Subject: robot arm on a stand for our tending cells

We build machine-tending cells for forges and casting finishers, and need a six-axis robot arm on a floor stand, 400 a year. We aim to pay about 30,000 euros each, without the controller.

It carries 50 kg at 2,050 mm, measured from the swivel axis to the wrist centre. The load's centre lies up to 200 mm beyond the tool flange and 100 mm to one side. A 12 kg valve block rides near the elbow. The arm picks from a pallet with the flange facing down, 400 mm above the floor and 1.5 m from the swivel axis. It then loads a rack with the flange level, 2.4 m up and as far out. It must swivel ±150°. The front 600 mm, counted back from the flange, enters a port 250 mm square.

We need 160°/s on the three main axes, 220°/s on the next two and 330°/s on the last, repeating within ±0.1 mm. Duty is two shifts, with a transfer every 20 s.

The air is gritty and damp, at 5 to 45 °C: IP54, please, and no cable loops outside the arm. If the control fails at full speed, each main axis must be caught mechanically, at the cost of cheap pieces only. The cell is fenced.

The feet must stay within 850 mm square, on M20 floor anchors that may be 8 mm out of place. We must be able to rake scale out of the stand. Robot and stand may weigh 1,000 kg together, and 750 kg in any one lift.

The tool flange is ISO 9409-1-80-6-M8. Our cabinet supplies three-phase 200 V, 5 kVA, through bulkhead connectors of sizes 32B and 16B at the robot's base.

The machine works that will build it has no budget for permanent moulds, and assembles with two fitters and a hoist.

## Design

**How high the shoulder stands**

I start from the rack. With the flange level at 2.4 m, the wrist centre is 1.325 m from the swivel axis. I set the shoulder 155 mm forward of that axis and 600 above the robot's seat. The arm is 890 long, and the forearm 995 with its line 145 above the elbow. Reach is then 155 + 890 + √(995² + 145²) = 2,050 mm. Bolted straight to the floor, the shoulder would be √(1.17² + 1.8²) = 2.15 m from the wrist, and the arm spans only 1.895. A stand 540 high brings that to 1.72 m. The pallet pick then needs the shoulder 70° forward and the elbow 2° up from square, well inside their ranges.

A parallelogram could take the elbow's motor and reducer, 42 kg, off the arm and save about 370 N m at the shoulder. But at full reach the forearm lies within 9° of the arm's line, where such a rod is almost at dead centre. The elbow keeps its own drive.

**What each axis must hold**

I estimate 105 kg for the lower arm, 105 for the elbow with four motors, 35 for the forearm and 20 for the wrist. Stretched level with load and valves, they put about 3,500 N m on the shoulder. Through a 141:1 reducer that is 25 N m at standstill, where friction helps, and the 5.5 kW motor is rated at 26. Lifting takes 31, for short moves only, out of a peak of 65. The reducer is rated at 3,724 N m.

The elbow carries about 1,100 N m. Its 4.5 kW motor gives 14.3 × 126 × 0.8 = 1,440, and its reducer is rated at 1,600. The swivel lifts nothing, but turns about 650 kg m², or 750 with its own rotor. The same motor, through gears of 94 and 26 teeth and a 34.86:1 reducer, peaks at 3,600 N m and reaches 160°/s in about 0.6 s. That reducer is rated at 1,960.

At the wrist the load stands √(375² + 100²) = 388 mm from the bend axis, which makes 190 N m, and the wrist itself adds about 15. Roll and bend each give about 265, with reducers rated at 412. Twist needs 49 and gives 183, with a reducer rated at 245. One 1 kW motor serves all three, and one 4.5 kW type serves swivel and elbow, which helps the price.

One arcminute of play at the swivel is 0.6 mm at 2,050 mm. So I buy cycloidal reducers with their own angular-contact main bearings, and avoid ordinary planetary boxes. The roll reducer also carries the forearm's tilt: an estimated 1,780 N m at the elbow's peak and 3,300 in a crash, with the load at the flange. That calls for the 185 mm frame, good for 1,850 and 3,700, although torque alone would allow a smaller one. With the load's centre 200 mm farther out I expect about 2,000 and 3,800. So for such loads the elbow's torque limit in the controller must be at least a tenth lower. That leaves only about 3% on an estimate, so the limit is to be worked out from real weights, and this reducer must be checked after a crash. As it isn't cheap, the elbow's cups must fold softer and farther, to keep it below 3,700.

**A wrist that enters the port**

A wrist motor is 168 mm long and the bend reducer 64. In line across the wrist they fill 232 of the 250 mm before the fork has a second side. I therefore put the three motors in the elbow housing, and send bend and twist forward through two tubes, one inside the other. Mitre gears turn the drives at the wrist, and a pair of spur gears under a flat cover carries twist round the bend axis. The wrist is 216 mm wide over its plugs and 174 high.

The aluminium forearm outgrows the steel tubes by (21.5 − 12) × 10⁻⁶ × 868 × 40 K = 0.3 mm. The tubes float on greased splines with 1 mm of room at each end, so no gear mesh feels it. The price is lost motion: twist passes four meshes and two splines before its reducer.

**Iron behind, aluminium in front**

Base, swivel frame and lower arm are ductile iron. The same arm in aluminium would bend about 2.4 times as far. From the elbow on, each kilogram at the wrist costs 19 N m at the shoulder, so those castings are A356, heat-treated where they carry load. With no permanent moulds, all are sand-cast. That asks for draft, 3 mm of stock on machined faces, and cores that can leave. The lower arm is a cored box with 10 mm walls, cranked and notched to pass the platform at 135° forward.

The stand is welded from 140 mm square tube and plate, which needs no pattern. Its top plate is cut 30 thick and faced to 27 after welding, because weld heat would spoil a finished face. Gears and spindles are turned, hobbed, case-hardened and ground. The mitre gears are catalogue items. The two cable covers are vacuum-formed ABS.

**Cables inside**

A swivel motor on the axis would force the harness outside. Set to one side, it leaves a guard tube of 62 mm bore up the middle. From there the harness crosses the swivel's deck in the open, for about 260 mm, then runs under the shoulder cover, up inside the arm and into the elbow. Free lengths of 500, 340 and 390 mm take the twist of axes 1 to 3. No wire goes beyond the elbow.

**Catching a runaway**

At the 160°/s asked for, the stretched swivel holds ½ × 750 × 2.79² = 2.9 kJ; at 180°/s it is 3.7. A steel post absorbs 3.4 in bending through 35°, then is drawn out through a slot in the deck. The shoulder brings an estimated 3.3 kJ at 160°/s and 4.2 at 180, and a crush cup folding at 170 kN over 25 mm takes 4.2. Smaller cups guard the elbow. Urethane buffers take slow touches.

**Assembly and service**

Reducers, spindles, forearm and wrist are made up on the bench and join by mostly straight moves, so two fitters should manage. The base takes the swivel frame first, since those screws go in from below. Both then go onto the stand with eight M20 bolts, followed by the arm, elbow, forearm and wrist. The shoulder and elbow motors draw out sideways with their input shafts. The wrist motors leave through a hatch behind the elbow. Every motor takes its brake along, so bolted braces must first hold shoulder and elbow, and the tool must come off the wrist. Until those braces are designed, the shoulder and elbow motors can't be changed safely. The robot is to be lifted by brackets on four fork pads, apart from its stand; only the pads are drawn so far.

**Against the brief**

- Load and reach: the reach is met, 2,050 mm. The 50 kg isn't shown yet: on estimated masses the shoulder carries 3,500 of its reducer's 3,724 N m, which must be worked out again from the castings' weights. With the load's centre 200 mm out, the elbow's peak torque must also be held back. The shoulder motor's heat over the 20 s cycle is to be tested, since holding at full stretch takes 25 of its 26 N m. The elbow's pad takes 15 kg.
- Pallet, rack and swivel: met, with ±165°.
- Port: met, at most 216 × 174 mm over the front 600, in 250 square.
- Speed: met by the motors' top speeds, which allow 180, 255 and 370°/s. Raising the full load at full stretch and full speed is missed on the 5 kVA supply: it takes 3,500 × 2.79 / 0.8 = 12 kW, and the shoulder motor holds its 26 N m only up to 2,000 rpm. This needs a stronger supply and motor, or the buyer's leave to slow that move.
- Repeatability and two-shift life: to be tested. Starting peaks exceed every reducer's rated torque, so the suppliers must confirm their acceleration limits, and that the swivel reducer's bearings bear a tilt of about 4,000 N m.
- IP54 and 5 to 45 °C: to be tested. The forearm's growth is provided for.
- Cable loops: met on the arm; a short clamped run and a few short leads lie open on the swivel's deck. They need a cover there, unless the buyer allows them.
- Runaway: missed as a whole. It is caught by calculation on swivel and shoulder at 160°/s with the drives cut off, to be proved on the press; with the full load stretched they must not run faster. A speed and position monitor apart from the control must ensure both, with its delay worked out. Whether only cheap pieces suffer is to be worked out from the shoulder reducer's static rating and then tested, since its bearings take most of the cup's 170 kN. Missed on the elbow's downward end: above about three quarters of full speed the wrist touches the shoulder drum. This stop must catch it sooner, by an angle to be worked out; pallet and rack don't need those degrees. The elbow's upward end isn't shown until its cups are settled.
- Floor: met. The feet cover 750 × 698 mm, and Ø38 holes give the anchors 9 mm each way under thick washers, which are still to be drawn.
- Raking out: met, through two arches 150 wide and a window as wide over each. A stiffener crosses behind each arch, which leaves the rake 130 mm of height below it and 71 above. The arches don't reach the top bay, so the windows open it, with 90 mm of height. The legs are stiff enough without the panels: clamped at both ends, each gives 1 mm under 113 kN. The swivel's peak then twists the stand by 3,600 / (4 × 113 × 10⁶ × 0.247²) = 0.00013 rad, which is 0.27 mm at the wrist and gone at rest.
- Mass: met by estimate, 640 kg for the robot, of 750 in one lift, and 260 for the stand, which makes 900 of 1,000.
- Flange and connectors: met. The flange is Ø110 at the back, to reach over the reducer's Ø98 carrier, so its front 10 mm are turned down to the standard's Ø100. The 5 kVA supply is to be tested over the real cycle, as peaks go above it; the buyer must say which peaks the cabinet bears.
- Price: not costed; quotes for 400 a year must show whether it keeps to 30,000 euros. Shared motors, sand moulds, stock tube and catalogue gears serve it.
- Assembly by two fitters: to be tested.

Some weak spots remain. A sharp corner above the swivel frame's front stop may yield locally when the swivel crashes, and must be inspected afterwards. The frame isn't cheap, so this misses the brief until that corner has a radius. The covers have no locating spigots, and the hood's screws bear on cast skin; spigots and spot faces are to be added.

Besides the other checks and changes named above, six things are still to be worked out. The model that follows has none of them, and they hold up the robot's release:

1. The braces: where they bolt on, and their strength in the pose for changing a motor.
2. The monitor: its delay.
3. The elbow's cups: their wall and length.
4. The elbow's downward stop: its angle, with those cups.
5. The frame's corner: its radius.
6. The lifting brackets: their shape and strength.

design.py (build123d, millimetres) builds the pieces and their assembly, and ends with product, the parts list, where each made piece names the folder of its shop programs. Its other words: bodies: what moves as one, the first standing still; joins: how the copies of a body hold; joints: a tree, each at 0 in the pose drawn; couples: gears, screws, belts and cables; cables: drawn only; order: each copy with the way it comes from, and how far; show: about six seconds of the product at work; stands: false if it is held, hung or bolted down; mounted: what a wall, door or bench holds; yearly: how many are made in a year; spec: the ratings, loads, sizes and flows of such a product; drives: what moves each axis; tools: tool points with their payload; tolerances: datums, sizes and fits that matter, by piece. Part 1 of 6:

FILE: design.py
"""Six-axis handling robot, 50 kg at 2,050 mm, on a welded pedestal."""

import math
from dataclasses import dataclass, replace
from functools import cache

from build123d import *


# ---------------------------------------------------------------- axes
STAND_H = 540  # floor to the base's seat
SHOULDER_X, SHOULDER_Z = 155, 600
ARM_L, ELBOW_RISE, FOREARM_L, HAND_L = 890, 145, 995, 175
SWIVEL_POSE = 30  # to the left of the base's front
OVERRUN = 1  # degrees from each limit of axes 2 and 3 to its buffer

# Each link's frame: x forward, y to the robot's left, z up.
STAND_BACK = 35  # the pedestal's middle lies behind axis 1
STAND = Pos(0, STAND_BACK, 0)
BASE = Pos(0, 0, STAND_H) * Rot(0, 0, -90)
SWIVEL = BASE * Rot(0, 0, SWIVEL_POSE)
ARM = SWIVEL * Pos(SHOULDER_X, 0, SHOULDER_Z)
ELBOW = ARM * Pos(0, 0, ARM_L)
FORE = ELBOW * Pos(0, 0, ELBOW_RISE)
WRIST = FORE * Pos(FOREARM_L, 0, 0)

# ---------------------------------------------------------------- standard sizes
PITCH = {3: 0.5, 4: 0.7, 5: 0.8, 6: 1, 8: 1.25, 10: 1.5, 12: 1.75, 16: 2, 20: 2.5}
FINE_PITCH = {8: 1, 10: 1, 16: 1.5}  # of the grease ports
TAP_DRILL = {3: 2.5, 4: 3.3, 5: 4.2, 6: 5, 8: 6.8, 10: 8.5, 12: 10.2, 16: 14, 20: 17.5}
CLEARANCE = {3: 3.4, 4: 4.5, 5: 5.5, 6: 6.6, 8: 9, 10: 11, 12: 13.5, 16: 17.5, 20: 22}
COUNTERBORE = {4: 8, 5: 10, 6: 11, 8: 15, 10: 18, 12: 20, 16: 26, 20: 40}
CAP_HEAD = {3: (5.5, 2.5), 4: (7, 3), 5: (8.5, 4), 6: (10, 5), 8: (13, 6), 10: (16, 8), 12: (18, 10), 16: (24, 14), 20: (30, 17)}  # across, key
BUTTON_HEAD = {4: (7.6, 2.2, 2.5), 5: (9.5, 2.75, 3), 6: (10.5, 3.3, 4), 8: (14, 4.4, 5)}  # across, high, key
KEY = {12: (4, 4, 2.5), 19: (6, 6, 3.5), 25: (8, 5, 3.1), 35: (10, 8, 5)}  # DIN 6885: wide, high, seat; the hollow 25 takes the low form
KEY_L = {12: 14, 25: 18}  # the small key has square ends, and its seat runs out at the shaft's end
BEARING = {"6802": (15, 24, 5), "6902": (15, 28, 7), "6906": (30, 47, 9), "6812": (60, 78, 10)}
SNAP_RING = {  # DIN 9927 and 9928: groove, thick, wide
    15: (14.4, 1, 1.75), 24: (24.8, 1, 1.75), 28: (28.8, 1.2, 2.1), 30: (29, 1.5, 2.3), 47: (48.2, 1.5, 2.3),
}
TAPER_PLUG, PLUG_TAPER = {8: (8, 4), 10: (8, 5), 16: (10, 8)}, 1 / 16  # DIN 906: long, key
PLUG_PROUD = 2.5  # once its taper has drawn tight
STOCK = 3  # on the faces of castings that are machined
LEAD = 0.8  # lead-in chamfer
SLIP = 0.04  # comes off a spigot
PRESS = 0.03  # goes onto a pressed seat
RING_PRESS = 0.01  # comes off the seat of a bearing's outer ring (K6); a bearing that is tight on both rings has C3 play
JOURNAL = 0.01  # goes onto a turned seat of an inner ring (k6)
FLOAT = 0.02  # play of a ring or hub that slides on
POINT = 0.3  # of a drill, in diameters
BACKLASH = 0.12
BEND_SPLINE_PLAY, TWIST_SPLINE_PLAY = 0.06, 0.08  # come off the spindles' teeth, so that the hubs slide
GASKET_T, GASKET_GAP = 1, 0.8  # as cut, and squeezed
FOAM_T, FOAM_GAP = 3, 2  # likewise, of closed-cell EPDM

# ---------------------------------------------------------------- geometry
WAY = {"X": Vector(1, 0, 0), "Y": Vector(0, 1, 0), "Z": Vector(0, 0, 1)}
SHEET = {"X": Plane.YZ, "Y": Plane.XZ, "Z": Plane.XY}  # sketches read (y, z), (x, z) and (x, y)
CUT = Mode.SUBTRACT


def polar(r, angle, centre=(0, 0)):
    return centre[0] + r * math.cos(math.radians(angle)), centre[1] + r * math.sin(math.radians(angle))


def circle_of(count, pcd, first=0, centre=(0, 0)):
    return tuple(polar(pcd / 2, first + 360 * k / count, centre) for k in range(count))


def corners_of(u, v, centre=(0, 0)):
    return tuple((centre[0] + a * u, centre[1] + b * v) for a, b in ((1, 1), (-1, 1), (-1, -1), (1, -1)))


def spot(axis, level, at=(0, 0)):
    return SHEET[axis].from_local_coords(at) + WAY[axis] * level


def facing(axis, level, way=1, at=(0, 0), turn=0):
    """A place on that level whose z points along the axis (way 1) or against it."""
    return Plane(spot(axis, level, at), x_dir=spot(axis, 0, polar(1, turn)), z_dir=WAY[axis] * way).location


def outline(points, r=0):
    """A face through (u, v) corners; a third number, or r, rounds the corner."""
    runs = []
    for before, here, after in zip([points[-1], *points], points, [*points[1:], points[0]]):
        p, radius = Vector(here[:2]), here[2] if len(here) > 2 else r
        a, b = (Vector(before[:2]) - p).normalized(), (Vector(after[:2]) - p).normalized()
        half = math.acos(max(-1, min(1, a.dot(b)))) / 2
        reach = radius / math.tan(half)
        runs.append((p + a * reach, p + (a + b).normalized() * radius * (1 / math.sin(half) - 1), p + b * reach) if radius else (p,))
    edges = []
    for run, following in zip(runs, [*runs[1:], runs[0]]):
        if len(run) == 3:
            edges.append(Edge.make_three_point_arc(*run))
        if (run[-1] - following[0]).length > 1e-6:
            edges.append(Edge.make_line(run[-1], following[0]))
    return Face(Wire(edges))


def panel(u0, v0, u1, v1, r=0):
    return outline([(u0, v0), (u1, v0), (u1, v1), (u0, v1)], r)


def grown(points, by):
    """The corners of a counter-clockwise outline, moved out by so much."""
    moved = []
    for before, here, after in zip([points[-1], *points], points, [*points[1:], points[0]]):
        p = Vector(here[:2])
        a, b = ((q - o).normalized().cross(WAY["Z"]) for o, q in ((Vector(before[:2]), p), (p, Vector(after[:2]))))
        p += (a + b) * (by / (1 + a.dot(b)))
        moved.append((p.X, p.Y, *here[2:]))
    return moved


def laid(axis, level, sketch):
    return Pos(WAY[axis] * level) * (SHEET[axis] * sketch)


def prism(axis, sketch, a, b, mode=Mode.ADD, taper=0):
    """Extrudes a sketch from level a to level b."""
    way = WAY[axis] * math.copysign(1, b - a)
    faces = [f if f.normal_at().dot(way) > 0 else -f for f in laid(axis, a, sketch).faces()]
    return extrude(faces, abs(b - a), dir=way, taper=taper, mode=mode)


def turned(axis, profile, at=(0, 0), mode=Mode.ADD):
    """Revolves a closed profile of (diameter, level) corners."""
    plane = Plane(spot(axis, 0, at), x_dir=SHEET[axis].x_dir, z_dir=SHEET[axis].x_dir.cross(WAY[axis]))
    section = plane * outline([(p[0] / 2, *p[1:]) for p in profile])
    return revolve(section, Axis(spot(axis, 0, at), WAY[axis]), mode=mode)


def stepped(axis, steps, at=(0, 0), mode=Mode.ADD):
    """A solid of revolution through (diameter, level) steps."""
    return turned(axis, [(0, steps[0][1]), *steps, (0, steps[-1][1])], at, mode)


def disc(axis, d, a, b, at=(0, 0), mode=Mode.ADD):
    return stepped(axis, [(d, a), (d, b)], at, mode)


def blend(axis, sections, mode=Mode.ADD, ruled=True):
    """Lofts through (level, sketch) sections."""
    return loft([laid(axis, level, sketch) for level, sketch in sections], ruled=ruled, mode=mode)


def drafted(axis, points, r, a, b, mode=Mode.ADD, draft=1.5):
    """A prism that narrows from level a to level b."""
    return blend(axis, [(a, outline(points, r)), (b, outline(grown(points, -abs(b - a) * math.tan(math.radians(draft))), r))], mode)


def box(u0, v0, u1, v1):
    return [(u0, v0), (u1, v0), (u1, v1), (u0, v1)]


def round_hole(d, at=(0, 0)):
    return Pos(*at) * Face(Wire.make_circle(d / 2))


def oval(long, high, at=(0, 0)):
    return Pos(*at) * Face(Wire(Edge.make_ellipse(long / 2, high / 2)))


def hexagon(across):
    return outline(circle_of(6, across / math.cos(math.pi / 6)))


def evenly(rows, count):
    """Rows at even steps, on curves through the given ones that never overshoot."""
    rates = [[(v - u) / (b[0] - a[0]) for u, v in zip(a, b)] for a, b in zip(rows, rows[1:])]
    slopes = [rates[0], *([2 * p * q / (p + q) if p * q > 0 else 0 for p, q in zip(a, b)] for a, b in zip(rates, rates[1:])), rates[-1]]
    out = []
    for i in range(count):
        s = rows[0][0] + (rows[-1][0] - rows[0][0]) * i / (count - 1)
        k = max(j for j in range(len(rows) - 1) if rows[j][0] <= s)
        h = rows[k + 1][0] - rows[k][0]
        t = (s - rows[k][0]) / h
        out.append(
            [
                (1 + 2 * t) * (1 - t) ** 2 * a + t * (1 - t) ** 2 * h * p + t * t * (3 - 2 * t) * b + t * t * (t - 1) * h * q
                for a, b, p, q in zip(rows[k], rows[k + 1], slopes[k], slopes[k + 1])
            ]
        )
    return out


# ---------------------------------------------------------------- machined features
@dataclass(frozen=True)
class Flat:
    """A milled face that looks along way: a box (u0, v0, u1, v1), or a ring of d and inner about at."""

    axis: str
    level: float
    way: int
    area: tuple = ()
    d: float = 0
    inner: float = 0
    at: tuple = (0, 0)


@dataclass(frozen=True)
class Seat:
    """A bored seat that opens along way; cored is the hole that is there before."""

    axis: str
    level: float
    way: int
    d: float
    depth: float
    cored: float = 0
    at: tuple = (0, 0)
    lead: float = LEAD


@dataclass(frozen=True)
class Groove:
    """A turned groove from a seat's diameter to its floor's, between two levels."""

    seat: float
    floor: float
    start: float
    end: float


def snap_groove(seat, level, way):
    """The groove of a snap ring that lies on this side of a level."""
    floor, thick, _ = SNAP_RING[seat]
    return Groove(seat, floor, *sorted((level, level + way * (thick + 0.1))))


@dataclass(frozen=True)
class Holes:
    """Like holes that start on a level of a link and open along way. kind: plain, tapped or reamed."""

    link: Location
    axis: str
    level: float
    way: int
    points: tuple
    d: float
    depth: float
    kind: str = "plain"
    through: bool = False
    sink: float = 0  # a counterbore of sink_d stands this high above the level
    sink_d: float = 0
    fine: bool = False

    def mouths(self, frame=Location()):
        return [frame.inverse() * self.link * facing(self.axis, self.level, self.way, p) for p in self.points]

    @property
    def pitch(self):
        return (FINE_PITCH if self.fine else PITCH).get(self.d, 0)

    @property
    def drilled(self):
        """Depth of the full diameter."""
        return self.depth + (0 if self.through else {"tapped": 2 * self.pitch, "reamed": 0.5, "plain": 0}[self.kind])

    @property
    def drill(self):
        core = self.d - self.pitch if self.fine else TAP_DRILL.get(self.d)
        return {"tapped": core, "reamed": round(self.d) - 0.25, "plain": self.d}[self.kind]


def ports(link, axis, level, way, points, size, wall=0):
    """Threads for taper plugs or grease nipples: through a wall, or blind."""
    depth = wall or TAPER_PLUG[size][0] + math.ceil(1.5 * FINE_PITCH[size])
    return Holes(link, axis, level, way, points, size, depth, "tapped", bool(wall), fine=True)


def port(link, level, at, size, long):
    """A tapped mouth that looks along a link's x, and the channel behind it."""
    mouth = ports(link, "X", level, 1, (at,), size)
    return mouth, replace(mouth, d=mouth.drill, depth=long, kind="plain")


@dataclass(frozen=True)
class Screws:
    """A screwed joint. level is the face of the tapped piece; the heads lie along way, grip above it."""

    size: int
    length: int
    link: Location
    axis: str
    level: float
    way: int
    points: tuple
    grip: float
    sink: float = 0
    button: bool = False

    @property
    def bought(self):
        return f"{'ISO7380' if self.button else 'ISO4762'} M{self.size}x{self.length}"

    def clear(self, under=0):
        """The holes in the clamped piece; under: what lies between its face and the heads."""
        return Holes(
            self.link, self.axis, self.level + self.way * (self.grip - under), self.way, self.points, CLEARANCE[self.size],
            self.grip - under, through=True, sink=self.sink, sink_d=COUNTERBORE.get(self.size, 0),
        )

    def tapped(self, through=0):
        depth = through or math.ceil(self.length - self.grip + 1.5 * PITCH[self.size])
        return Holes(self.link, self.axis, self.level, self.way, self.points, self.size, depth, "tapped", bool(through))

    def copies(self):
        screw = make_button_screw(self.size, self.length) if self.button else make_cap_screw(self.size, self.length)
        return [place * screw for place in self.clear().mouths()]


@cache
def hole_shape(d, depth, drill, drilled, through, sink, sink_d):
    top = [(sink_d, sink), (sink_d, 0), (d, 0)] if sink else [(d, 0.2)]
    blind = [(d, -depth), *([(drill, -depth), (drill, -drilled)] if drill < d else []), (0, -drilled - POINT * drill)]
    foot = [(d, -depth - 0.2), (0, -depth - 0.2)] if through else blind
    with BuildPart() as hole:
        turned("Z", [(0, top[0][1]), *top, *foot])
    return hole.part


def drill(frame, *patterns):
    """Cuts holes into the piece that stands at frame."""
    add(
        [mouth * hole_shape(h.d, h.depth, h.drill, h.drilled, h.through, h.sink, h.sink_d) for h in patterns for mouth in h.mouths(frame)],
        mode=CUT,
    )


def machine(*features):
    """Cuts the flats and seats of a casting."""
    for f in features:
        if isinstance(f, Flat):
            prism(f.axis, panel(*f.area) if f.area else round_hole(f.d, f.at), f.level, f.level + f.way * (STOCK + 1), CUT)
        else:
            mouth = [(f.d + 2 * f.lead, f.level + f.way), (f.d + 2 * f.lead, f.level), (f.d, f.level - f.way * f.lead)]
            stepped(f.axis, [*mouth, (f.d, f.level - f.way * f.depth)], f.at, CUT)


def threads(frame, *patterns):
    """The tapped holes of a bought piece."""
    ends = [
        (h, mouth.position, (mouth * Pos(0, 0, -h.depth)).position) for h in patterns if h.kind == "tapped" for mouth in h.mouths(frame)
    ]
    return [{"male": False, "d": h.d, "pitch": h.pitch, "from": list(a), "to": list(b)} for h, a, b in ends]


# ---------------------------------------------------------------- motors and reducers
@dataclass(frozen=True)
class Motor:
    """An AC servo; z = 0 is its flange's face and the shaft points up. plugs: (point, way, d) for power and for the encoder."""

    name: str
    side: float
    corner_d: float
    flange: float
    length: float
    brake: float
    spigot: float
    pcd: float
    screw: int
    shaft: int
    shaft_l: float
    rotor: float
    encoder: tuple
    plugs: tuple
    torque: float
    brake_torque: float
    most_rpm: int
    grams: tuple  # stator, rotor, brake, encoder
    foot: float = 0  # the height of a square foot under the encoder's cap


SHAFT_SHOULDER = 6  # above a motor's flange
BIG_MOTOR = Motor(
    "AC servo motor 5.5 kW 200 V 26 N m 38 A", side=220, corner_d=270, flange=18, length=160, brake=45, spigot=200, pcd=235, screw=12,
    shaft=35, shaft_l=48, rotor=130, encoder=(90, 55), plugs=(((22, -134, -135), (0, -1, 0), 34), ((-22, -128, -135), (0, -1, 0), 22)),
    torque=26, brake_torque=35, most_rpm=4500, grams=(18500, 8000, 4800, 700), foot=14,
)
MID_MOTOR = Motor(
    "AC servo motor 4.5 kW 200 V 14.3 N m", side=176, corner_d=230, flange=16, length=145, brake=40, spigot=114.3, pcd=200, screw=12,
    shaft=35, shaft_l=48, rotor=100, encoder=(86, 55), plugs=(((78, 18, -153), (1, 0, 0), 24), ((78, -20, -150), (1, 0, 0), 18)),
    torque=14.3, brake_torque=24, most_rpm=4500, grams=(11500, 5000, 3000, 600),
)
SMALL_MOTOR = Motor(
    "AC servo motor 1 kW 200 V 3.18 N m", side=80, corner_d=104, flange=8, length=140, brake=38, spigot=70, pcd=90, screw=6, shaft=19,
    shaft_l=26, rotor=46, encoder=(70, 28), plugs=(((0, 17, -180), (0, 0, -1), 18), ((0, -17, -180), (0, 0, -1), 14)), torque=3.18,
    brake_torque=4, most_rpm=5000, grams=(2100, 900, 650, 150),
)


@dataclass(frozen=True)
class Reducer:
    """A two-stage cycloidal unit with its main bearings; z = 0 is the back of its flange and the output points up. Sizes are (diameter, length)."""

    name: str
    ratio: float
    flange: tuple
    rear: tuple
    front: tuple
    carrier: tuple
    room: float  # the input's diameter in the carrier
    grams: tuple  # case, carrier, input
    bearings: tuple = ()  # inside, outside, width, levels; if left out, they follow from the carrier

    @property
    def output(self):
        return self.flange[1] + self.front[1] + self.carrier[1]


SWIVEL_REDUCER = Reducer(
    "hollow cycloidal reducer 1960 N m", ratio=34.86, flange=(316, 26), rear=(260, 32), front=(313, 29), carrier=(250, 11), room=112,
    grams=(13000, 29000, 3500),
)
SHOULDER_REDUCER = Reducer(
    "cycloidal reducer 3724 N m", ratio=141, flange=(295, 26), rear=(255, 12), front=(255, 55), carrier=(222, 10), room=55,
    grams=(14500, 27500, 900),
)
ELBOW_REDUCER = Reducer(
    "cycloidal reducer 1600 N m", ratio=126, flange=(238, 24), rear=(202, 12), front=(200, 46), carrier=(176, 10), room=55,
    grams=(7500, 13800, 900),
)
# Forearm and load tilt reducer 4 with 670 N m at rest, 1,780 N m at the elbow's peak torque and 3,300 N m on the elbow's crush cups, so it
# is the 185 frame, a size above what its torque asks. Its 30 degree bearings stand back to back, and take 30 kN each on the cups
ROLL_REDUCER = Reducer(
    "hollow cycloidal reducer 412 N m for a tilting moment of 1850 N m, 3700 N m at a stop", ratio=37, flange=(185, 30), rear=(144, 16),
    front=(170, 24), carrier=(128, 6), room=76, grams=(4600, 4300, 1000), bearings=(120, 150, 16, (4, 36)),
)
BEND_REDUCER = Reducer(
    "cycloidal reducer 412 N m", ratio=41, flange=(159, 16), rear=(122, 14), front=(136, 30), carrier=(108, 4), room=40,
    grams=(2400, 3500, 350),
)
TWIST_REDUCER = Reducer(
    "cycloidal reducer 245 N m", ratio=59, flange=(136, 16), rear=(112, 12), front=(112, 8), carrier=(98, 4), room=22,
    grams=(1300, 2000, 90),
)
O_RING_CORD, O_RING_GROOVE = 2.5, (3.4, 2)  # wide, deep
FACE_RING = {"Swivel": 150, "Shoulder": 135, "Elbow": 100, "Roll": 114}  # O-rings in the carriers' faces


@dataclass(frozen=True)
class Gear:
    """A turned and hobbed spur gear along z. teeth lie between the levels of face; outside and inside are (diameter, level) from the lower end."""

    module: float
    teeth: int
    face: tuple
    outside: tuple
    inside: tuple
    shaft: int = 0  # keyed to a shaft of this size
    grooves: tuple = ()
    play: float = BACKLASH


def gear(module, teeth, face, hub, inside, shaft=0, nose=()):
    """hub: the steps below the teeth; nose: those above."""
    tip = module * (teeth + 2)
    return Gear(
        module, teeth, face, (*hub, (tip - 1, face[0]), (tip, face[0] + 0.5), (tip, face[1] - 0.5), (tip - 1, face[1]), *nose),
        tuple(inside), shaft,
    )


def bore(d, a, b):
    return (d + 1, a), (d, a + 0.5), (d, b - 0.5), (d + 1, b)


def centres(a, b):
    return a.module * (a.teeth + b.teeth) / 2


def meshing(wheel, pinion, angle):
    """The turn of a pinion that stands at angle from a wheel whose first tooth points along u."""
    return angle + 180 + (180 + angle * wheel.teeth) / pinion.teeth


# Gears. Pinions count from their motor's flange, and pass through its pilot with it
PINION_SEAT, PLATE_D, PLATE_T = 27, 24, 3  # the holding plate on a wrist motor's pinion
POCKET = ((20, SHAFT_SHOULDER), (19, SHAFT_SHOULDER + 0.5), (19, PINION_SEAT), (25, PINION_SEAT))
CENTRE_GEAR = gear(2.5, 94, (2, 22), (), ((112, 2), (112, 4), (80, 4), (80, 15), (110, 15), (110, 22)))
SWIVEL_PINION = gear(2.5, 26, (27, 49), ((52, SHAFT_SHOULDER), (52, 27, 1)), bore(35, SHAFT_SHOULDER, 49), 35)
ROLL_BORE, BEARING_LIP = 52, 42  # of reducer 4's input; of a shoulder for a 6906
ROLL_WHEEL = gear(
    2, 90, (0, 12), (), ((BEARING_LIP + 1, 0), (BEARING_LIP, 0.5), (BEARING_LIP, 12), (47 - RING_PRESS, 12), *bore(47 - RING_PRESS, 0, 24)[2:]),
    nose=((76, 12, 1), (76, 21), (ROLL_BORE - SLIP, 21), (ROLL_BORE - SLIP, 23.5), (ROLL_BORE - 1, 24)),
)
ROLL_PINION = gear(2, 32, (40, 52), ((34, SHAFT_SHOULDER), (34, 40, 1)), (*POCKET, (25, 52)), 19)
BEND_WHEEL = gear(1.5, 72, (0, 9), (), bore(25, 0, 19), 25, nose=((38, 9, 1), (38, 19)))
PULLER_HOLES = Holes(Location(), "Z", BEND_WHEEL.face[0], -1, circle_of(2, 60, 90), 6, BEND_WHEEL.face[1], "tapped", True)
BEND_PINION = gear(1.5, 28, (29, 38), ((32, SHAFT_SHOULDER), (32, 29, 1)), (*POCKET, (25, 38)), 19)
TWIST_WHEEL = gear(1.5, 50, (8, 17), ((22, 0), (22, 8, 1)), bore(12, 0, 17), 12)
TWIST_PINION = gear(1.5, 41, (18, PINION_SEAT), ((32, SHAFT_SHOULDER), (32, 18, 1)), bore(19, SHAFT_SHOULDER, PINION_SEAT), 19)
CROSS_GEAR = gear(2, 40, (7, 19), ((19, 0), (19, 1), (22, 1), (22, 7, 0.8)), bore(12, 0, 19), 12)
SMALL_MITRE = (1.5, 20, 6, 28, 24, 12, 12)  # module, teeth, face, mounting distance, hub, bore, from the apex to the front
LARGE_MITRE = (2, 25, 8, 50, 38, 25, 21)
SMALL_SHIM, LARGE_SHIM, SHIM_T = (12, 18), (25, 35), 1  # DIN 988; each pack is made up in steps of 0.05 to set its gear's mounting distance
END_PLATE, LARGE_END_WASHER, END_GAP = (16, 2), (9, 28, 3), 0.5  # they hold a gear on its shaft, whose end stays this far below them

# ---------------------------------------------------------------- pedestal
TOP_SIDE, TOP_T, TOP_STOCK = 598, 27, 30  # faced after welding, flat within 0.2, and left bare under the base
FOOT_L, FOOT_W, FOOT_T, FOOT_Y, FOOT_CORNER = 750, 284, 25, 207, 30
ANCHORS = (*corners_of(325, 90), (155, 95), (-155, 95))  # the last two lie outside the legs
ANCHOR_D = 38
LEG, LEG_WALL, LEG_R, LEG_AT = 140, 6, 12, 175
LEG_L = STAND_H - TOP_T - FOOT_T
STIFFENER_T, STIFFENER_HOLE, STIFFENER_LEVELS = 10, 130, (25, 165, 372, 500)
PANEL_W, PANEL_H, PANEL_T, PANEL_Z, PANEL_R = 444, 444, 3, 48, 15
ARCH_W, ARCH_H = 150, 198
RAKE_WINDOW = (330, 424)  # over each arch, into the top bay: from and to

# ---------------------------------------------------------------- base
BASE_SIDE, BASE_FLANGE, BASE_PAD, BASE_RELIEF = 500, 28, 42, 3
BASE_TOP, CARRIER_Z, BASE_DECK = 206, 202, 168
SIDE_PAD = (52, 20, 3)  # in the middle of the flange's three free edges: wide, high, proud
DUCT_END, DUCT_W, DUCT_H = -272, 210, 175
DUCT_RIB, BARREL_RIBS = (-227, -208), (125, -125)
POST_AT, POST_TOP, POST_SHANK = (-195, 0), 288, (48, 76)
POST_BOSS_D, POST_SCREW_L = 90, 16  # the socket goes right through a boss that hangs in the duct
POST_SCREW = Holes(BASE, "X", -234.5, -1, ((0, 192),), 8, POST_SCREW_L, "tapped", True)  # it keeps the post from rattling
ZERO_ANGLE, ZERO_PAD = 45, (181, 26)  # the zeroing pad of axis 1: from the axis, wide
GUARD_D, GUARD_BORE = 70, 62
CLAMP_W, CLAMP_BAND, CLAMP_TAB = 18, 3, 2  # rubber-lined cable clamps
HARNESS_CLAMP, ARM_CLAMP = (54, 38, 6), (36, 28, 5)  # bore, from its middle to the screw, screw
INSERT_OVER, INSERT_GRIP = 0.6, 0.4  # each closes on a split rubber insert that is so much larger, with holes so much under their cables
LUG_X = HARNESS_CLAMP[0] / 2 + CLAMP_BAND
EARTH_AT, HARNESS_CLAMP_AT = (-56, 143), (HARNESS_CLAMP[1], 369)  # lugs in the base and on the swivel frame
EARTH_LUG = (12, 1, 24)  # across, thick, long
CONNECTOR_BOX = (168, 160, 90, 20, 2)  # wide, long, deep, ear, sheet
CONNECTOR_Z, GLAND_T = 85, 2  # a plate with two glands shuts the box toward the base
GASKET_RIM = (2, 6)  # a box's gasket reaches so far outside and inside its ends
CONNECTOR_X = DUCT_END - GLAND_T - FOAM_GAP - CONNECTOR_BOX[2]
CONNECTOR = BASE * facing("X", CONNECTOR_X, 1, (0, CONNECTOR_Z))
GLAND_PLATE_AT = CONNECTOR * Pos(0, 0, CONNECTOR_BOX[2] + FOAM_GAP)
# Bulkhead housings of sizes 32B and 16B: place, flange, cut-out, pitch of the screws, screw
POWER_SOCKET, SIGNAL_SOCKET = ((-33, 0), (90, 124), (72, 82), (65, 110), 5), ((56, 0), (43, 113), (36, 86), (32, 103), 4)
SOCKET_FLANGE = 5
BOX_EARTH_AT = (23, 45)  # the box's own earth screw, between the sockets
HEAVIEST, HEAVY, LIGHT, LEAD_D, EARTH_D = 14, 12, 8, 5, 4  # cables
GLAND, GLAND_AT, GLAND_LIP = (46, 86), ((-33, 0), (50, 0)), 3
GLAND_HOLES = (  # each cable's diameter and place
    {
        "Swivel": (HEAVY, -11, 5), "Shoulder": (HEAVIEST, -11, -30), "Elbow": (HEAVY, 11, 19), "Roll": (LIGHT, 11, -8),
        "Bend": (LIGHT, -11, 32), "Twist": (LIGHT, 11, -20), "Base earth": (EARTH_D, -11, -14), "Arm earth": (EARTH_D, -11, 19),
    },
    {"Signal 1": (LIGHT, 6, -14), "Signal 2": (LIGHT, 6, 26)},
)
CABLE_D = {name: d for holes in GLAND_HOLES for name, (d, *_) in holes.items()}
BUNDLE_R = 17.5  # the ring of cables in the guard tube
TUBE_ANGLES = {
    "Twist": 10, "Roll": 50, "Elbow": 90, "Bend": 130, "Signal 2": 170, "Arm earth": 200, "Swivel": 230, "Signal 1": 270, "Shoulder": 315,
}
BUNDLE = {  # on the way up the arm: beside and above the middle
    "Elbow": (0, 0), "Roll": (12, 0), "Bend": (-12, 0), "Twist": (0, -12), "Signal 2": (0, 12), "Arm earth": (-9, 9),
}
BASE_CUTS = (
    *(Flat("Z", 0, -1, area=(x - 85, y - 85, x + 85, y + 85)) for x, y in corners_of(180, 180)),
    Flat("Z", BASE_TOP, 1, area=(-240, -185, 185, 185)),
    Seat("Z", BASE_TOP, 1, SWIVEL_REDUCER.carrier[0], BASE_TOP - CARRIER_Z, GUARD_D - 2 * STOCK),
    Seat("Z", CARRIER_Z, 1, GUARD_D, CARRIER_Z - BASE_DECK + 1, GUARD_D - 2 * STOCK),
    Seat("Z", BASE_TOP, 1, *POST_SHANK, 0, POST_AT),
)
BASE_CLAMPS = Holes(BASE, "Z", BASE_FLANGE, 1, ((222, 40), (222, -40), (0, 222), (0, -222)), 8, BASE_FLANGE - BASE_RELIEF, "tapped", True)  # for the fixture
# One dowel is round and one relieved to a diamond, so that their pitch needn't agree; their holes stay blind over the legs
BASE_DOWELS = Holes(BASE, "Z", BASE_PAD, 1, ((210, 210), (-210, -210)), 12.03, BASE_PAD, "reamed", True)
DOWEL_LEAD_INS = tuple(Seat("Z", 0, -1, BASE_DOWELS.d, 3, BASE_DOWELS.d, at, 1) for at in BASE_DOWELS.points)
STAND_DOWELS = replace(BASE_DOWELS, level=0, d=12, depth=16, through=False)
# Under the base, for the fixture's post, which rises through the stiffeners and steadies the plate while it is faced
STAND_CLAMPS = Holes(STAND, "Z", STAND_H, 1, circle_of(6, 100), CLEARANCE[6], TOP_T, through=True)
STAND_SINKS = replace(STAND_CLAMPS, d=16, depth=8, through=False)
BASE_DRAIN = port(BASE * Rot(0, 0, 150), 177.2, (0, 187), 16, 133)  # from the lowest point of reducer 1
BASE_SUMP = Holes(BASE_DRAIN[0].link, "Z", CARRIER_Z, 1, ((48, 0),), 8, 14)

# ---------------------------------------------------------------- swivel frame
CASE_Z, SKIRT_Z, GEAR_ROOF, DECK_Z, PAD_Z = 268, 272, 336, 348, 360
PLATFORM_D, PLATFORM_WALL = 470, 14
FORK_PADS = corners_of(124, 215)
DRUM_D, DRUM_RIGHT, RING_D, RING_RIGHT, SHOULDER_Y = 306, -170, 326, -19, 34
WALL_REAR, WALL_FRONT = 45, 247
CABLE_WINDOW = (-105, 375, -30, 440, 25)  # in the rear wall, for motor 2's plugs; the pier beside it carries axis 1's torque
MOTOR_SETBACK = 48  # from a reducer's flange to its motor's
SEAL = (55, 72, 8)
SWIVEL_MOTOR_ANGLE = 205
SWIVEL_MOTOR_AT = polar(centres(CENTRE_GEAR, SWIVEL_PINION), SWIVEL_MOTOR_ANGLE)
SHOULDER_AT = (SHOULDER_X, SHOULDER_Z)
HOOD = box(-250, -168, -34, 42)
HOOD_TOP, HOOD_WALL, HOOD_EAR = 696, 5, 12
HOOD_EARS = ((-190, 54), (-120, 54), (-110, -180))
POST_SLOT = (143, 96, 60)  # in the deck: angle, long, wide; a bent stop post is drawn out through it
SLOT_SILL, SLOT_NOTCH = 321, box(-220, 92, -150, 180)  # beside the slot the skirt ends level, and not in a feather edge


@dataclass(frozen=True)
class Cup:
    """A crush cup of mild steel, lid outward, with a urethane buffer bonded on. The buffer takes a slow touch; in a crash the wall folds."""

    d: float
    wall: float
    long: float  # of the wall
    lid: float
    screw: int  # long
    sink: float  # for its screw's head
    buffer: tuple  # inside, outside, high

    @property
    def high(self):
        return self.long + self.lid

    @property
    def stack(self):
        return self.high + self.buffer[2]


SHOULDER_CUP, ELBOW_CUP = Cup(42, 4, 45, 14, 60, 9, (12, 38, 6)), Cup(30, 2, 28, 3, 45, 0, (12, 30, 5))
CUP_ROOM = 8  # round a cup, for its folds
BLOCK_ROOM = 4  # round the stop block, which follows the front cup into its recess
STOP_R, STOP_D, STOP_Y = 210, 56, 78
STOP_L, STOP_SEAT, STOP_SINK = 88, 40, 19
SHOULDER_RANGE = (-80, 135)
STOP_BACK = STOP_D / 2 + SHOULDER_CUP.stack  # from the block's middle to a cup's seat
FRONT_STOP = Pos(SHOULDER_X, 0, SHOULDER_Z) * Rot(0, SHOULDER_RANGE[1] + OVERRUN, 0)  # its x is the way that the block goes
REAR_STOP = polar(STOP_R, 90 - SHOULDER_RANGE[0] + OVERRUN, SHOULDER_AT)
REAR_STOP_Z, STOP_BAR_X = REAR_STOP[1] - STOP_BACK, 257
STOP_COLUMN, STOP_PILLAR = (44, 175), (55, 49)  # under the front cup: thick, to; under the rear cup, at its foot
STOP_BUTTRESS = ((STOP_Y, DECK_Z - 5), (152, DECK_Z - 5), (152, DECK_Z + 12, 6), (STOP_Y, 470))  # it stands on reducer 1's ring
DOG_W = 41
WALL_RIB, DRUM_PAD_ANGLE = box(98, DECK_Z - 5, 117, 445), 60
BATTERY_BOX = (160, 230, 66, 14, 1.5)
BATTERY_AT, BATTERY_Y = (-166, 503), -170
BATTERY = SWIVEL * facing("Y", BATTERY_Y - FOAM_GAP - BATTERY_BOX[2], 1, BATTERY_AT)
SWIVEL_CUTS = (
    Flat("Z", CASE_Z, -1, d=332, inner=250),
    Seat("Z", CASE_Z, -1, SWIVEL_REDUCER.rear[0], 33, 254),
    Flat("Z", PAD_Z, 1, area=(-262, -200, -30, 46)),
    Flat("Z", PAD_Z, 1, area=(-215, 0, -98, 74)),
    Seat("Z", PAD_Z, 1, MID_MOTOR.spigot, 7, 108, SWIVEL_MOTOR_AT),
    Seat("Z", GEAR_ROOF, -1, 90, 10, 78),
    Flat("Y", SHOULDER_Y, 1, d=306, inner=245, at=SHOULDER_AT),
    Seat("Y", SHOULDER_Y, 1, SHOULDER_REDUCER.rear[0], 13, 249, SHOULDER_AT),
    Seat("Y", SHOULDER_Y - 24, 1, SEAL[1], SEAL[2], 62, SHOULDER_AT),
    Flat("Y", SHOULDER_Y - MOTOR_SETBACK, -1, d=280, inner=190, at=SHOULDER_AT),
    Seat("Y", SHOULDER_Y - MOTOR_SETBACK, -1, BIG_MOTOR.spigot, 6, 194, SHOULDER_AT),
)
SWIVEL_CLAMPS = Holes(SWIVEL, "Z", DECK_Z, 1, ((-92, 175), (60, 180), (150, 120), (-10, -195)), 8, PLATFORM_WALL, "tapped", True)  # for the fixture
WALL_CLAMPS = Holes(SWIVEL, "Y", SHOULDER_Y - STOCK, 1, corners_of(45, 18, (125, 398)), 8, 12, "tapped", True)  # for the fixture
# Grease goes in on the motor's side of each main reducer, and out on the far side
SWIVEL_GREASE = ports(SWIVEL, "Z", DECK_Z, 1, ((35, 98), (-15, -105)), 8, DECK_Z - GEAR_ROOF)  # inlet and vent
SHOULDER_INLET = port(ARM * Rot(0, -120, 0), RING_D / 2, (SHOULDER_Y - 19.5, 0), 8, 78)
# The robot is lifted by brackets on its four fork pads, folded, and apart from its pedestal. The eyes, 500 kg each on a leaning sling,
# lift the swivel frame with its units in the shop
FORK_PAD_Y, FORK_PAD_Z, FORK_PAD_R = 251, 307, 10
FORK_PAD_RELIEF = 30  # the left front pad's upper corner is rounded off, so that the arm passes it while the front cup folds
FORK_HOLES = tuple(
    Holes(SWIVEL, "Y", side * FORK_PAD_Y, side, corners_of(FORK_PADS[0][0], 15, (0, FORK_PAD_Z)), 12, 20, "tapped") for side in (1, -1)
)
EYE_HOLES = Holes(SWIVEL, "Z", DECK_Z, 1, ((60, 232), (60, -232)), 16, 30, "tapped")

# Cable covers: the outline, and the roof over it as (x, y)
COVER_SHEET, SHOULDER_SKIN, ELBOW_SKIN = 4, 3, 2.9  # the sheet, and what it thins to
COVER_R, COVER_DRAFT, COVER_GAP = 7, 3, 0.5
SHOULDER_COVER = [(-125, 360), (82, 360), (252, 560), (252, 652), (200, 704), (100, 704), (-125, 528)]
SHOULDER_PLATE_Y, COVER_PLATE_T, COVER_POST_L, CLAMP_POST_L = 262, 5, 75, 15
SHOULDER_COVER_Y = SHOULDER_PLATE_Y + COVER_PLATE_T + COVER_POST_L + SHOULDER_SKIN
SHOULDER_ROOF = [(270, 276), (115, SHOULDER_COVER_Y), (62, SHOULDER_COVER_Y), (-140, 300)]
SHOULDER_LEAN = 13  # of the cover's wall between its second and third corners
PORT_D, PORT_BORE = 80, 68  # a grommet's seat and bore
SHOULDER_POSTS, SHOULDER_PORTS, SHOULDER_TAB = ((88, 432), (88, 652)), (SHOULDER_AT, (0, 415)), (-218, 472)
SHOULDER_PLATE = [(SHOULDER_TAB[0], SHOULDER_COVER[0][1]), *SHOULDER_COVER[1:], (SHOULDER_COVER[0][0], SHOULDER_TAB[1]), SHOULDER_TAB]
ELBOW_COVER = [(-118, 29), (-86, -67), (-1, -112), (92, -86), (178, 235), (178, 294), (70, 294), (54, 200)]
ELBOW_CREASES = (((0, 244), (0, 1, 0.9)), ((-102, 36), (-0.24, 1, -0.43)))  # a point on each, and the facet's normal
ELBOW_PLATE_Y = 226
ELBOW_COVER_Y = ELBOW_PLATE_Y + COVER_PLATE_T + COVER_POST_L + ELBOW_SKIN
ELBOW_POSTS = ((122, 112), (0, 108))
DUCT_GLAND, DUCT_GLAND_AT = (28, 50), (103, 251)  # it grips the harness, and shuts the bay of the wrist motors
ELBOW_DUCT = corners_of(DUCT_GLAND[0] / 2 + 4, DUCT_GLAND[1] / 2 + 4, DUCT_GLAND_AT)
DUCT_HOLES = {
    "Elbow": (HEAVY, 0, -16), "Signal 2": (LIGHT, -6, -3), "Roll": (LIGHT, 6, 1), "Twist": (LIGHT, -6, 10), "Bend": (LIGHT, 5, 16),
}

# The harness is clamped once under the shoulder's cover and once in each hub of the lower arm
SHOULDER_RUN, HUB_RUNS = SHOULDER_PORTS[::-1], (((0, 0), (30, 150)), ((0, ARM_L - 140), (0, ARM_L)))
RUN_HEIGHT = COVER_PLATE_T + CLAMP_POST_L + CLAMP_BAND + ARM_CLAMP[0] / 2


def beside(run, share):
    """Where a clamp's screw stands beside a run of the harness, and the run's angle."""
    (x0, z0), (x1, z1) = run
    angle = math.degrees(math.atan2(z1 - z0, x1 - x0))
    return polar(ARM_CLAMP[1], angle - 90, (x0 + share * (x1 - x0), z0 + share * (z1 - z0))), angle


SHOULDER_CLAMP, HUB_CLAMPS = beside(SHOULDER_RUN, 0.3), (beside(HUB_RUNS[0], 0.56), beside(HUB_RUNS[1], 0.7))

# ---------------------------------------------------------------- lower arm
ARM_RIGHT, ARM_PARTING, ARM_WALL = 119, 172, 10
ARM_ROWS = [  # height, rear of the right face, rear, front, left face
    (0, -110, -130, 158, 246), (100, -75, -112, 163, 248), (200, -25, -84, 172, 250), (310, -6, -62, 177, 250), (440, -22, -42, 176, 226),
    (520, -17, -30, 173, 212), (615, -10, -22, 166, 199), (720, -10, -22, 152, 197), (790, -34, -44, 142, 196), (912, -70, -80, 131, 194),
]
ARM_CROWN = 5
ARM_NOTCH = ((176, 20, 55), (214, 62, 101), (262, 62, 82), (368, -2, -2))  # height, depth along x and along y
ARM_BOSSES = ((20, 222, 259), (20, 478, 232), (36, 668, 210))  # x, height, top
NAME_PAD = box(20, 372, 140, 510)
ARM_STEP, ARM_STEP_REAR = 218, (38, -35)  # where the left face drops to the hub; the slope and drop of its rear part
ARM_PADS = ((120, 146, 828, 903, 140, 186), (130, 163, -68, 4, 122, 180))  # zeroing pads: from and to along x, z and y
ARC_FROM, ARC_TO, ARC_W, ARC_Y = 56, 120, 66, 105
ARM_HUBS = (  # height, outside, skirt from, skirt bore, wall to, pocket, face, reducer, its flange's level
    (0, 310, 75, 280, 152, 236, 218, SHOULDER_REDUCER, SHOULDER_Y),
    (ARM_L, 256, 92, 228, 154, 190, 203, ELBOW_REDUCER, 52),
)
ARM_CUTS = (
    Flat("Y", ARM_HUBS[0][2], -1, d=320, inner=270),
    *(Seat("Y", y + r.output - 4, -1, r.carrier[0], 4, r.carrier[0] - 100, (0, z)) for z, *_, r, y in ARM_HUBS),
    Seat("Y", ARC_Y, -1, STOP_D, STOP_SEAT, 0, (0, STOP_R)),
)
STOP_BOSS, STOP_RIB, STOP_THREAD = (86, 153), (14, 160), (40, 24)  # inside the arm: across and to y; the thread's boss and length
HUB_SUMP = 10  # deep, in front of each carrier
ARM_CLAMPS = tuple(  # for the fixture, then plugged
    ports(ARM, "Y", wall, 1, circle_of(2, r.carrier[0] - 116, 0, (0, z)), 8, wall - y - r.output - HUB_SUMP)
    for z, _, _, _, wall, _, _, r, y in ARM_HUBS
)

ARM_OUTLETS = tuple(  # at the hubs' backs, where no cover hides them
    port(ARM * Pos(0, 0, z) * Rot(0, 180, 0), d / 2 - 0.8, (y + r.output + 8, 0), 10, (d - r.carrier[0]) / 2 + 52)
    for z, d, *_, r, y in ARM_HUBS
)
ARM_EARTH_ANGLE = 225
ARM_EARTH_AT = polar(66, ARM_EARTH_ANGLE)
STOP_HOLES = Holes(  # for a stop that narrows the range
    ARM, "Y", ARC_Y + 2, -1, tuple(polar(STOP_R, 90 + a) for a in (-30, -15, 15, 30)), 12, 14, "tapped", sink=2, sink_d=48,
)
ARM_BOSS_HOLES = tuple(Holes(ARM, "Y", top, 1, ((x - 18, z), (x + 24, z)), 6, 9, "tapped") for x, z, top in ARM_BOSSES)

# ---------------------------------------------------------------- elbow
ELBOW_Y = ARM_HUBS[1][-1]
ELBOW_DRUM, ELBOW_RIGHT, ELBOW_LEFT, ELBOW_FRONT, ELBOW_TOP, ELBOW_WALL = 256, -145, 111, 129.5, 315, 8
ELBOW_BACK = -137
SLANT = ((ELBOW_BACK, 250), (-45, ELBOW_TOP))
ELBOW_SIDE = [(0, 0), (ELBOW_FRONT - 2, 0), (ELBOW_FRONT - 2, ELBOW_TOP), (*SLANT[1], 5), (*SLANT[0], 5), (ELBOW_BACK, 120, 30), (-120, 40)]
ELBOW_FACE = [
    (ELBOW_RIGHT + 1, -10), (ELBOW_LEFT, -10), (ELBOW_LEFT, ELBOW_TOP + 1, 10), (-68, ELBOW_TOP + 1, 14), (ELBOW_RIGHT + 1, 218, 14),
]
MOTOR_PLATE = [
    (-138, 75, 20), (-60, 22, 30), (50, 22, 30), (ELBOW_LEFT + 3, 85, 30), (ELBOW_LEFT + 3, 150, 4), (183, 150, 8), (183, 293, 8),
    (140, 293, 4), (140, 318, 8), (-68, 318, 14), (ELBOW_RIGHT + 1, 218, 14), (ELBOW_RIGHT + 1, 100, 20),
]
MOTOR_PLATE_T, MOTOR_PLATE_STOCK = 14.5, 15  # ground on both faces
GEARS_X = ELBOW_FRONT + MOTOR_PLATE_T
ROLL_X = 208  # the back of reducer 4's flange
LID = box(-98, 144, 108, 278)
LID_Y, LID_T = -148, 3
LID_POINTS = tuple((x, z) for x in (-90, 5, 100) for z in (152, 270))
WRIST_MOTORS = {"Roll": (ROLL_WHEEL, ROLL_PINION, 75), "Bend": (BEND_WHEEL, BEND_PINION, 151), "Twist": (TWIST_WHEEL, TWIST_PINION, 32.5)}
WRIST_MOTOR_AT = {name: polar(centres(wheel, pinion), angle) for name, (wheel, pinion, angle) in WRIST_MOTORS.items()}
FRONT_WINDOW = [(-110, 137), (-20, 137), (-20, 126), (20, 126), (20, 140), (103, 140), (103, 307), (-12, 307), (-12, 226), (-110, 226)]
# The wrist motors come out through a hatch over the housing's back and slant
HATCH = [
    (-109, 138), (-21, 138), (-21, 158), (3, 158), (3, 138), (95, 138), (95, 228), (84, 232), (84, 330), (-42, 330), (-42, 228), (-109, 228),
]
HATCH_SLANT, HATCH_FRONT = box(-42, 232, 84, 330), -40
REAR_LID_POINTS = ((-116, 150), (-116, 226), (101, 150), (-9, 150), (92, 238))
REAR_LID_T, REAR_LID_FROM, REAR_LID_TO = 2, 126, -22  # it runs from this height on the back to this x on the top
REAR_LID_WIDE, REAR_LID_NARROW, REAR_LID_STEP = (-123, 109), (-56, 100), 240
REAR_LID_SLACK = 7  # its upper holes take up the scatter of two bends
ELBOW_RANGE = (-180, 80)
ELBOW_CUTS = (
    Flat("Y", ELBOW_Y, 1, d=262, inner=190),
    Seat("Y", ELBOW_Y, 1, ELBOW_REDUCER.rear[0], 13, 196),
    Seat("Y", ELBOW_Y - 24, 1, SEAL[1], SEAL[2], 62),
    Flat("Y", ELBOW_Y - MOTOR_SETBACK, -1, d=236, inner=104),
    Seat("Y", ELBOW_Y - MOTOR_SETBACK, -1, MID_MOTOR.spigot, 6, 108),
    Flat("Y", LID_Y, -1, area=(-140, -150, 140, 290)),
    Flat("X", ELBOW_FRONT, 1, area=(-150, 15, 190, 325)),
)
ELBOW_PORTS = ports(ELBOW, "Y", ELBOW_LEFT, 1, corners_of(45, 25, (-15, 215)), 8, ELBOW_WALL)  # for the fixture, then plugged
ELBOW_INLET = port(ELBOW * Rot(0, 90, 0), ELBOW_DRUM / 2, (ELBOW_Y - 19.5, 0), 8, 70)
TOP_PAD = box(20, -55, 112, 37)
TOP_PAD_HOLES = Holes(ELBOW, "Z", ELBOW_TOP + 22, 1, corners_of(30, 30, (66, -9)), 8, 14, "tapped")  # for 15 kg of equipment
PLATE_DOWELS = Holes(FORE, "X", ELBOW_FRONT, 1, ((-79, -71), (160, 55)), 8.03, 12, "reamed")  # they slide in here
CASE_DOWELS = replace(PLATE_DOWELS, level=GEARS_X, way=-1)
PLATE_DOWEL_SEATS = replace(PLATE_DOWELS, level=GEARS_X, d=8, depth=MOTOR_PLATE_T, through=True)
PLATE_CUTS = (
    *(Seat("X", GEARS_X, 1, SMALL_MOTOR.spigot, MOTOR_PLATE_T, 66, at, 0.3) for at in WRIST_MOTOR_AT.values()),
    Seat("X", GEARS_X, 1, 26, 10.5, lead=0.5),  # blind; it clears the twist wheel's hub and screw
)
GEAR_ROOM_X, BUMP_X, BRIDGE_Z = 184, 191, 5
GEAR_CASE_CUTS = (
    Flat("X", GEARS_X, -1, area=(-132, -120, 190, 180)), Flat("X", ROLL_X, 1, d=200, inner=130),
    Seat("X", ROLL_X, 1, ROLL_REDUCER.rear[0], ROLL_X - GEAR_ROOM_X + 1, 138),
)
GEAR_CASE_GREASE = ports(FORE, "X", BUMP_X, 1, ((42, 140),), 8, BUMP_X - GEAR_ROOM_X)
GEAR_CASE_DRAIN = port(FORE * Rot(0, 0, -90), 128, (153, 0), 8, 36)
CASE_BULGE = (116, (-55, 60))  # round the bend's pinion
FOLD_STOP_X, FOLD_STOP_AT = 61, (ARM_PARTING, 190)  # its cup meets the arm when the elbow folds right over
BRIDGE_STOP_Z, BRIDGE_STOP_AT, BRIDGE_DRAFT = 15, (166, 160), 1  # in a step under the bridge
BRIDGE_STOP = Pos(*BRIDGE_STOP_AT, BRIDGE_STOP_Z) * Rot(0, -BRIDGE_DRAFT, 0)  # its cup stands square on the drafted face
MOTOR_COVER_CUTS = (Flat("Y", LID_Y, 1, area=(-135, -150, 135, 140)),)
KEYHOLE_W, KEYHOLE_TOP = 84, 122

# ---------------------------------------------------------------- forearm and wrist
ROOT_X = ROLL_X + ROLL_REDUCER.output
NECK_X, SQUARE, SQUARE_R = -167, 116, 20  # the wrist's joint face, from the wrist centre
FOREARM_END = FOREARM_L + NECK_X
FOREARM_SKIN = [
    (170, ROOT_X - 4 - STOCK), (170, 284, 2), (155, 286), (154, 297, 2), (139, 299), (137, 308, 5), (122, 342, 10), (118, 364, 3),
    (112, 368), (99, 396, 30), (99, 713), (103, 717, 3), (103, 797),
]
FOREARM_CORE = [
    (39, ROOT_X - 20), (39, 292), (58, 295, 3), (62, 308, 8), (94, 332, 12), (83, 396, 30), (83, 785, 15), (78, 800, 8), (78, FOREARM_END + 20),
]
FOREARM_PADS = ((640, 74, 46, 52), (392, 52, 44, 56))  # ovals: x, long, high, from the axis
FOREARM_BOSS = (606, 34, 26, 57)  # on top: x, long, wide, from the axis
SLEEVE_D, SLEEVE_FLANGE, SLEEVE_SHIM_T = 60, (84, 6), 0.5  # the shim is chosen to set the first large mitre gear
BEND_SEAL, TWIST_SEAL, FORK_SEAL = (35, 45, 7), (15, 24, 7), (60, 80, 7)
ROOT_SEAT = 12.5  # deep; the bearing floats in it
FOREARM_CUTS = (
    Flat("X", ROOT_X - 4, -1, area=(-90, -90, 90, 90)),
    Seat("X", ROOT_X - 4, -1, ROLL_REDUCER.carrier[0], 4, FOREARM_CORE[0][0]),
    Seat("X", ROOT_X, -1, BEARING["6906"][1] + FLOAT, ROOT_SEAT, FOREARM_CORE[0][0]),
    Seat("X", ROOT_X + ROOT_SEAT, -1, BEND_SEAL[1], BEND_SEAL[2] + 1, FOREARM_CORE[0][0], lead=0.3),
    Flat("X", FOREARM_END, 1, area=(-62, -62, 62, 62)),
    Seat("X", FOREARM_END, 1, SLEEVE_FLANGE[0], 13, FOREARM_CORE[-1][0]),
)
FIXTURE_HOLES = Holes(FORE, "X", ROOT_X - 4, -1, circle_of(6, 145, 30), 5.5, 60, through=True)  # for the machining fixture
WRIST_DOWEL = Holes(WRIST, "X", NECK_X, 1, ((24, 46),), 8, 10, "reamed")
# The carriers of axes 4 and 5 are screwed and pinned on these circles. The pilot centres each, so its dowel stands in a radial slot
# and bears only along the circle
ROOT_PCD, BEND_PCD, CARRIER_DOWEL, CARRIER_SLOT = 99, 76, (8, 20), 10
ROOT_DOWEL = Holes(FORE, "X", ROOT_X, -1, (polar(ROOT_PCD / 2, 0),), CARRIER_DOWEL[0], CARRIER_DOWEL[1] / 2, "reamed")
HEAD_D, HEAD_RIGHT, HEAD_LEFT, HEAD_WALL, NECK_H, NECK_FLANGE = 92, -40, 44, 14, 76, 17
TRUNNION_SPIGOT = 36
BEND_DOWEL = replace(ROOT_DOWEL, link=WRIST, axis="Y", level=HEAD_RIGHT, points=(polar(BEND_PCD / 2, 148),))
NECK_CORE, NECK_BORE, NECK_BORE_TO = 53, 58, -19  # bored in line with the sleeve's seat, past the mitre gear
SPOT_D, SPOT_W, SPOT_STOCK = 80, 12, 2  # the washers' seats are cut behind the flange with a disc cutter
SPOT_AT = corners_of(63.5, 63.5)
WRIST_BODY_CUTS = (
    Flat("X", NECK_X, -1, area=(-62, -62, 62, 62)),
    Seat("X", NECK_X, -1, SLEEVE_D, 23, NECK_CORE),
    Flat("Y", HEAD_RIGHT, -1, d=116, inner=50),
    Seat("Y", HEAD_RIGHT, -1, 60, 28, 54),
    Flat("Y", HEAD_LEFT, 1, d=100, inner=26),
    Seat("Y", HEAD_LEFT, 1, TRUNNION_SPIGOT, 15, 30),
)
BEND_D, BEND_FACE, FORK_RIGHT, FORK_LEFT, GEAR_FLOOR, FORK_FACE, NOSE_X = 174, -74, -50, 46, 63, 84, 132
CROSS_X = centres(CROSS_GEAR, CROSS_GEAR)
GEAR_COVER = [(-56, -55, 54), (NOSE_X - 1, -55, 46), (NOSE_X - 1, 55, 46), (-56, 55, 54)]
GEAR_COVER_T = 10
GEAR_ROOM = [(-45, -45, 44.9), (CROSS_X + 45, -45, 44.9), (CROSS_X + 45, 45, 44.9), (-45, 45, 44.9)]
CARTRIDGE_Y, CARTRIDGE_D = 53, 60  # its seat lies inside the gear arm
FORK_BEARING_Y = FORK_LEFT + FORK_SEAL[2] + 0.5  # its outer ring floats, and it has C3 play, as reducer 5 alone fixes the axis
WRIST_HOUSING_CUTS = (
    Flat("Y", BEND_FACE, -1, d=184, inner=124),
    Seat("Y", BEND_FACE, -1, BEND_REDUCER.front[0], FORK_RIGHT - BEND_FACE + 1, 130),
    Seat("Y", FORK_LEFT, -1, *FORK_SEAL[1:], 72),
    Flat("Y", FORK_FACE, 1, area=(-60, -60, 136, 60)),
    Seat("Y", GEAR_FLOOR, 1, BEARING["6812"][1] + FLOAT, GEAR_FLOOR - FORK_LEFT - FORK_SEAL[2], 72),
    Seat("Y", GEAR_FLOOR, 1, CARTRIDGE_D + 2, GEAR_FLOOR - CARTRIDGE_Y, 30, (CROSS_X, 0)),
    Seat("Y", CARTRIDGE_Y, 1, TRUNNION_SPIGOT, CARTRIDGE_Y - HEAD_LEFT + 15, 30, (CROSS_X, 0)),
    Flat("X", NOSE_X, 1, area=(-78, -72, 72, 72)),
    Seat("X", NOSE_X, 1, TWIST_REDUCER.rear[0], 13, 106),
)
TRUNNION_TOP = 22
# In trunnion and cartridge a lip takes the mitre gear's thrust from the upper bearing, and a snap ring under the lower one keeps the gear
# out of tight mesh
CROSS_BEARINGS, CROSS_MOUTH = (-12, 9), -16
CROSS_GEAR_Y = HEAD_LEFT + CROSS_BEARINGS[1] + BEARING["6902"][2]

# Grease ports of the wrist
PLUG = 8
NECK_RECESS = Holes(WRIST, "Z", NECK_H / 2, 1, ((-65, 0),), 10, PLUG_PROUD)  # its plug lies flush, since the nose swings over it
NECK_PORT = ports(WRIST, "Z", NECK_H / 2 - PLUG_PROUD, 1, NECK_RECESS.points, PLUG, (NECK_H - NECK_BORE) / 2 - 1)
NOSE_PORTS = tuple(ports(WRIST, "Z", way * 67.5, way, ((111, 0),), PLUG) for way in (1, -1))
NOSE_CHANNELS = tuple(replace(mouth, d=mouth.drill, depth=46, kind="plain", through=True) for mouth in NOSE_PORTS)
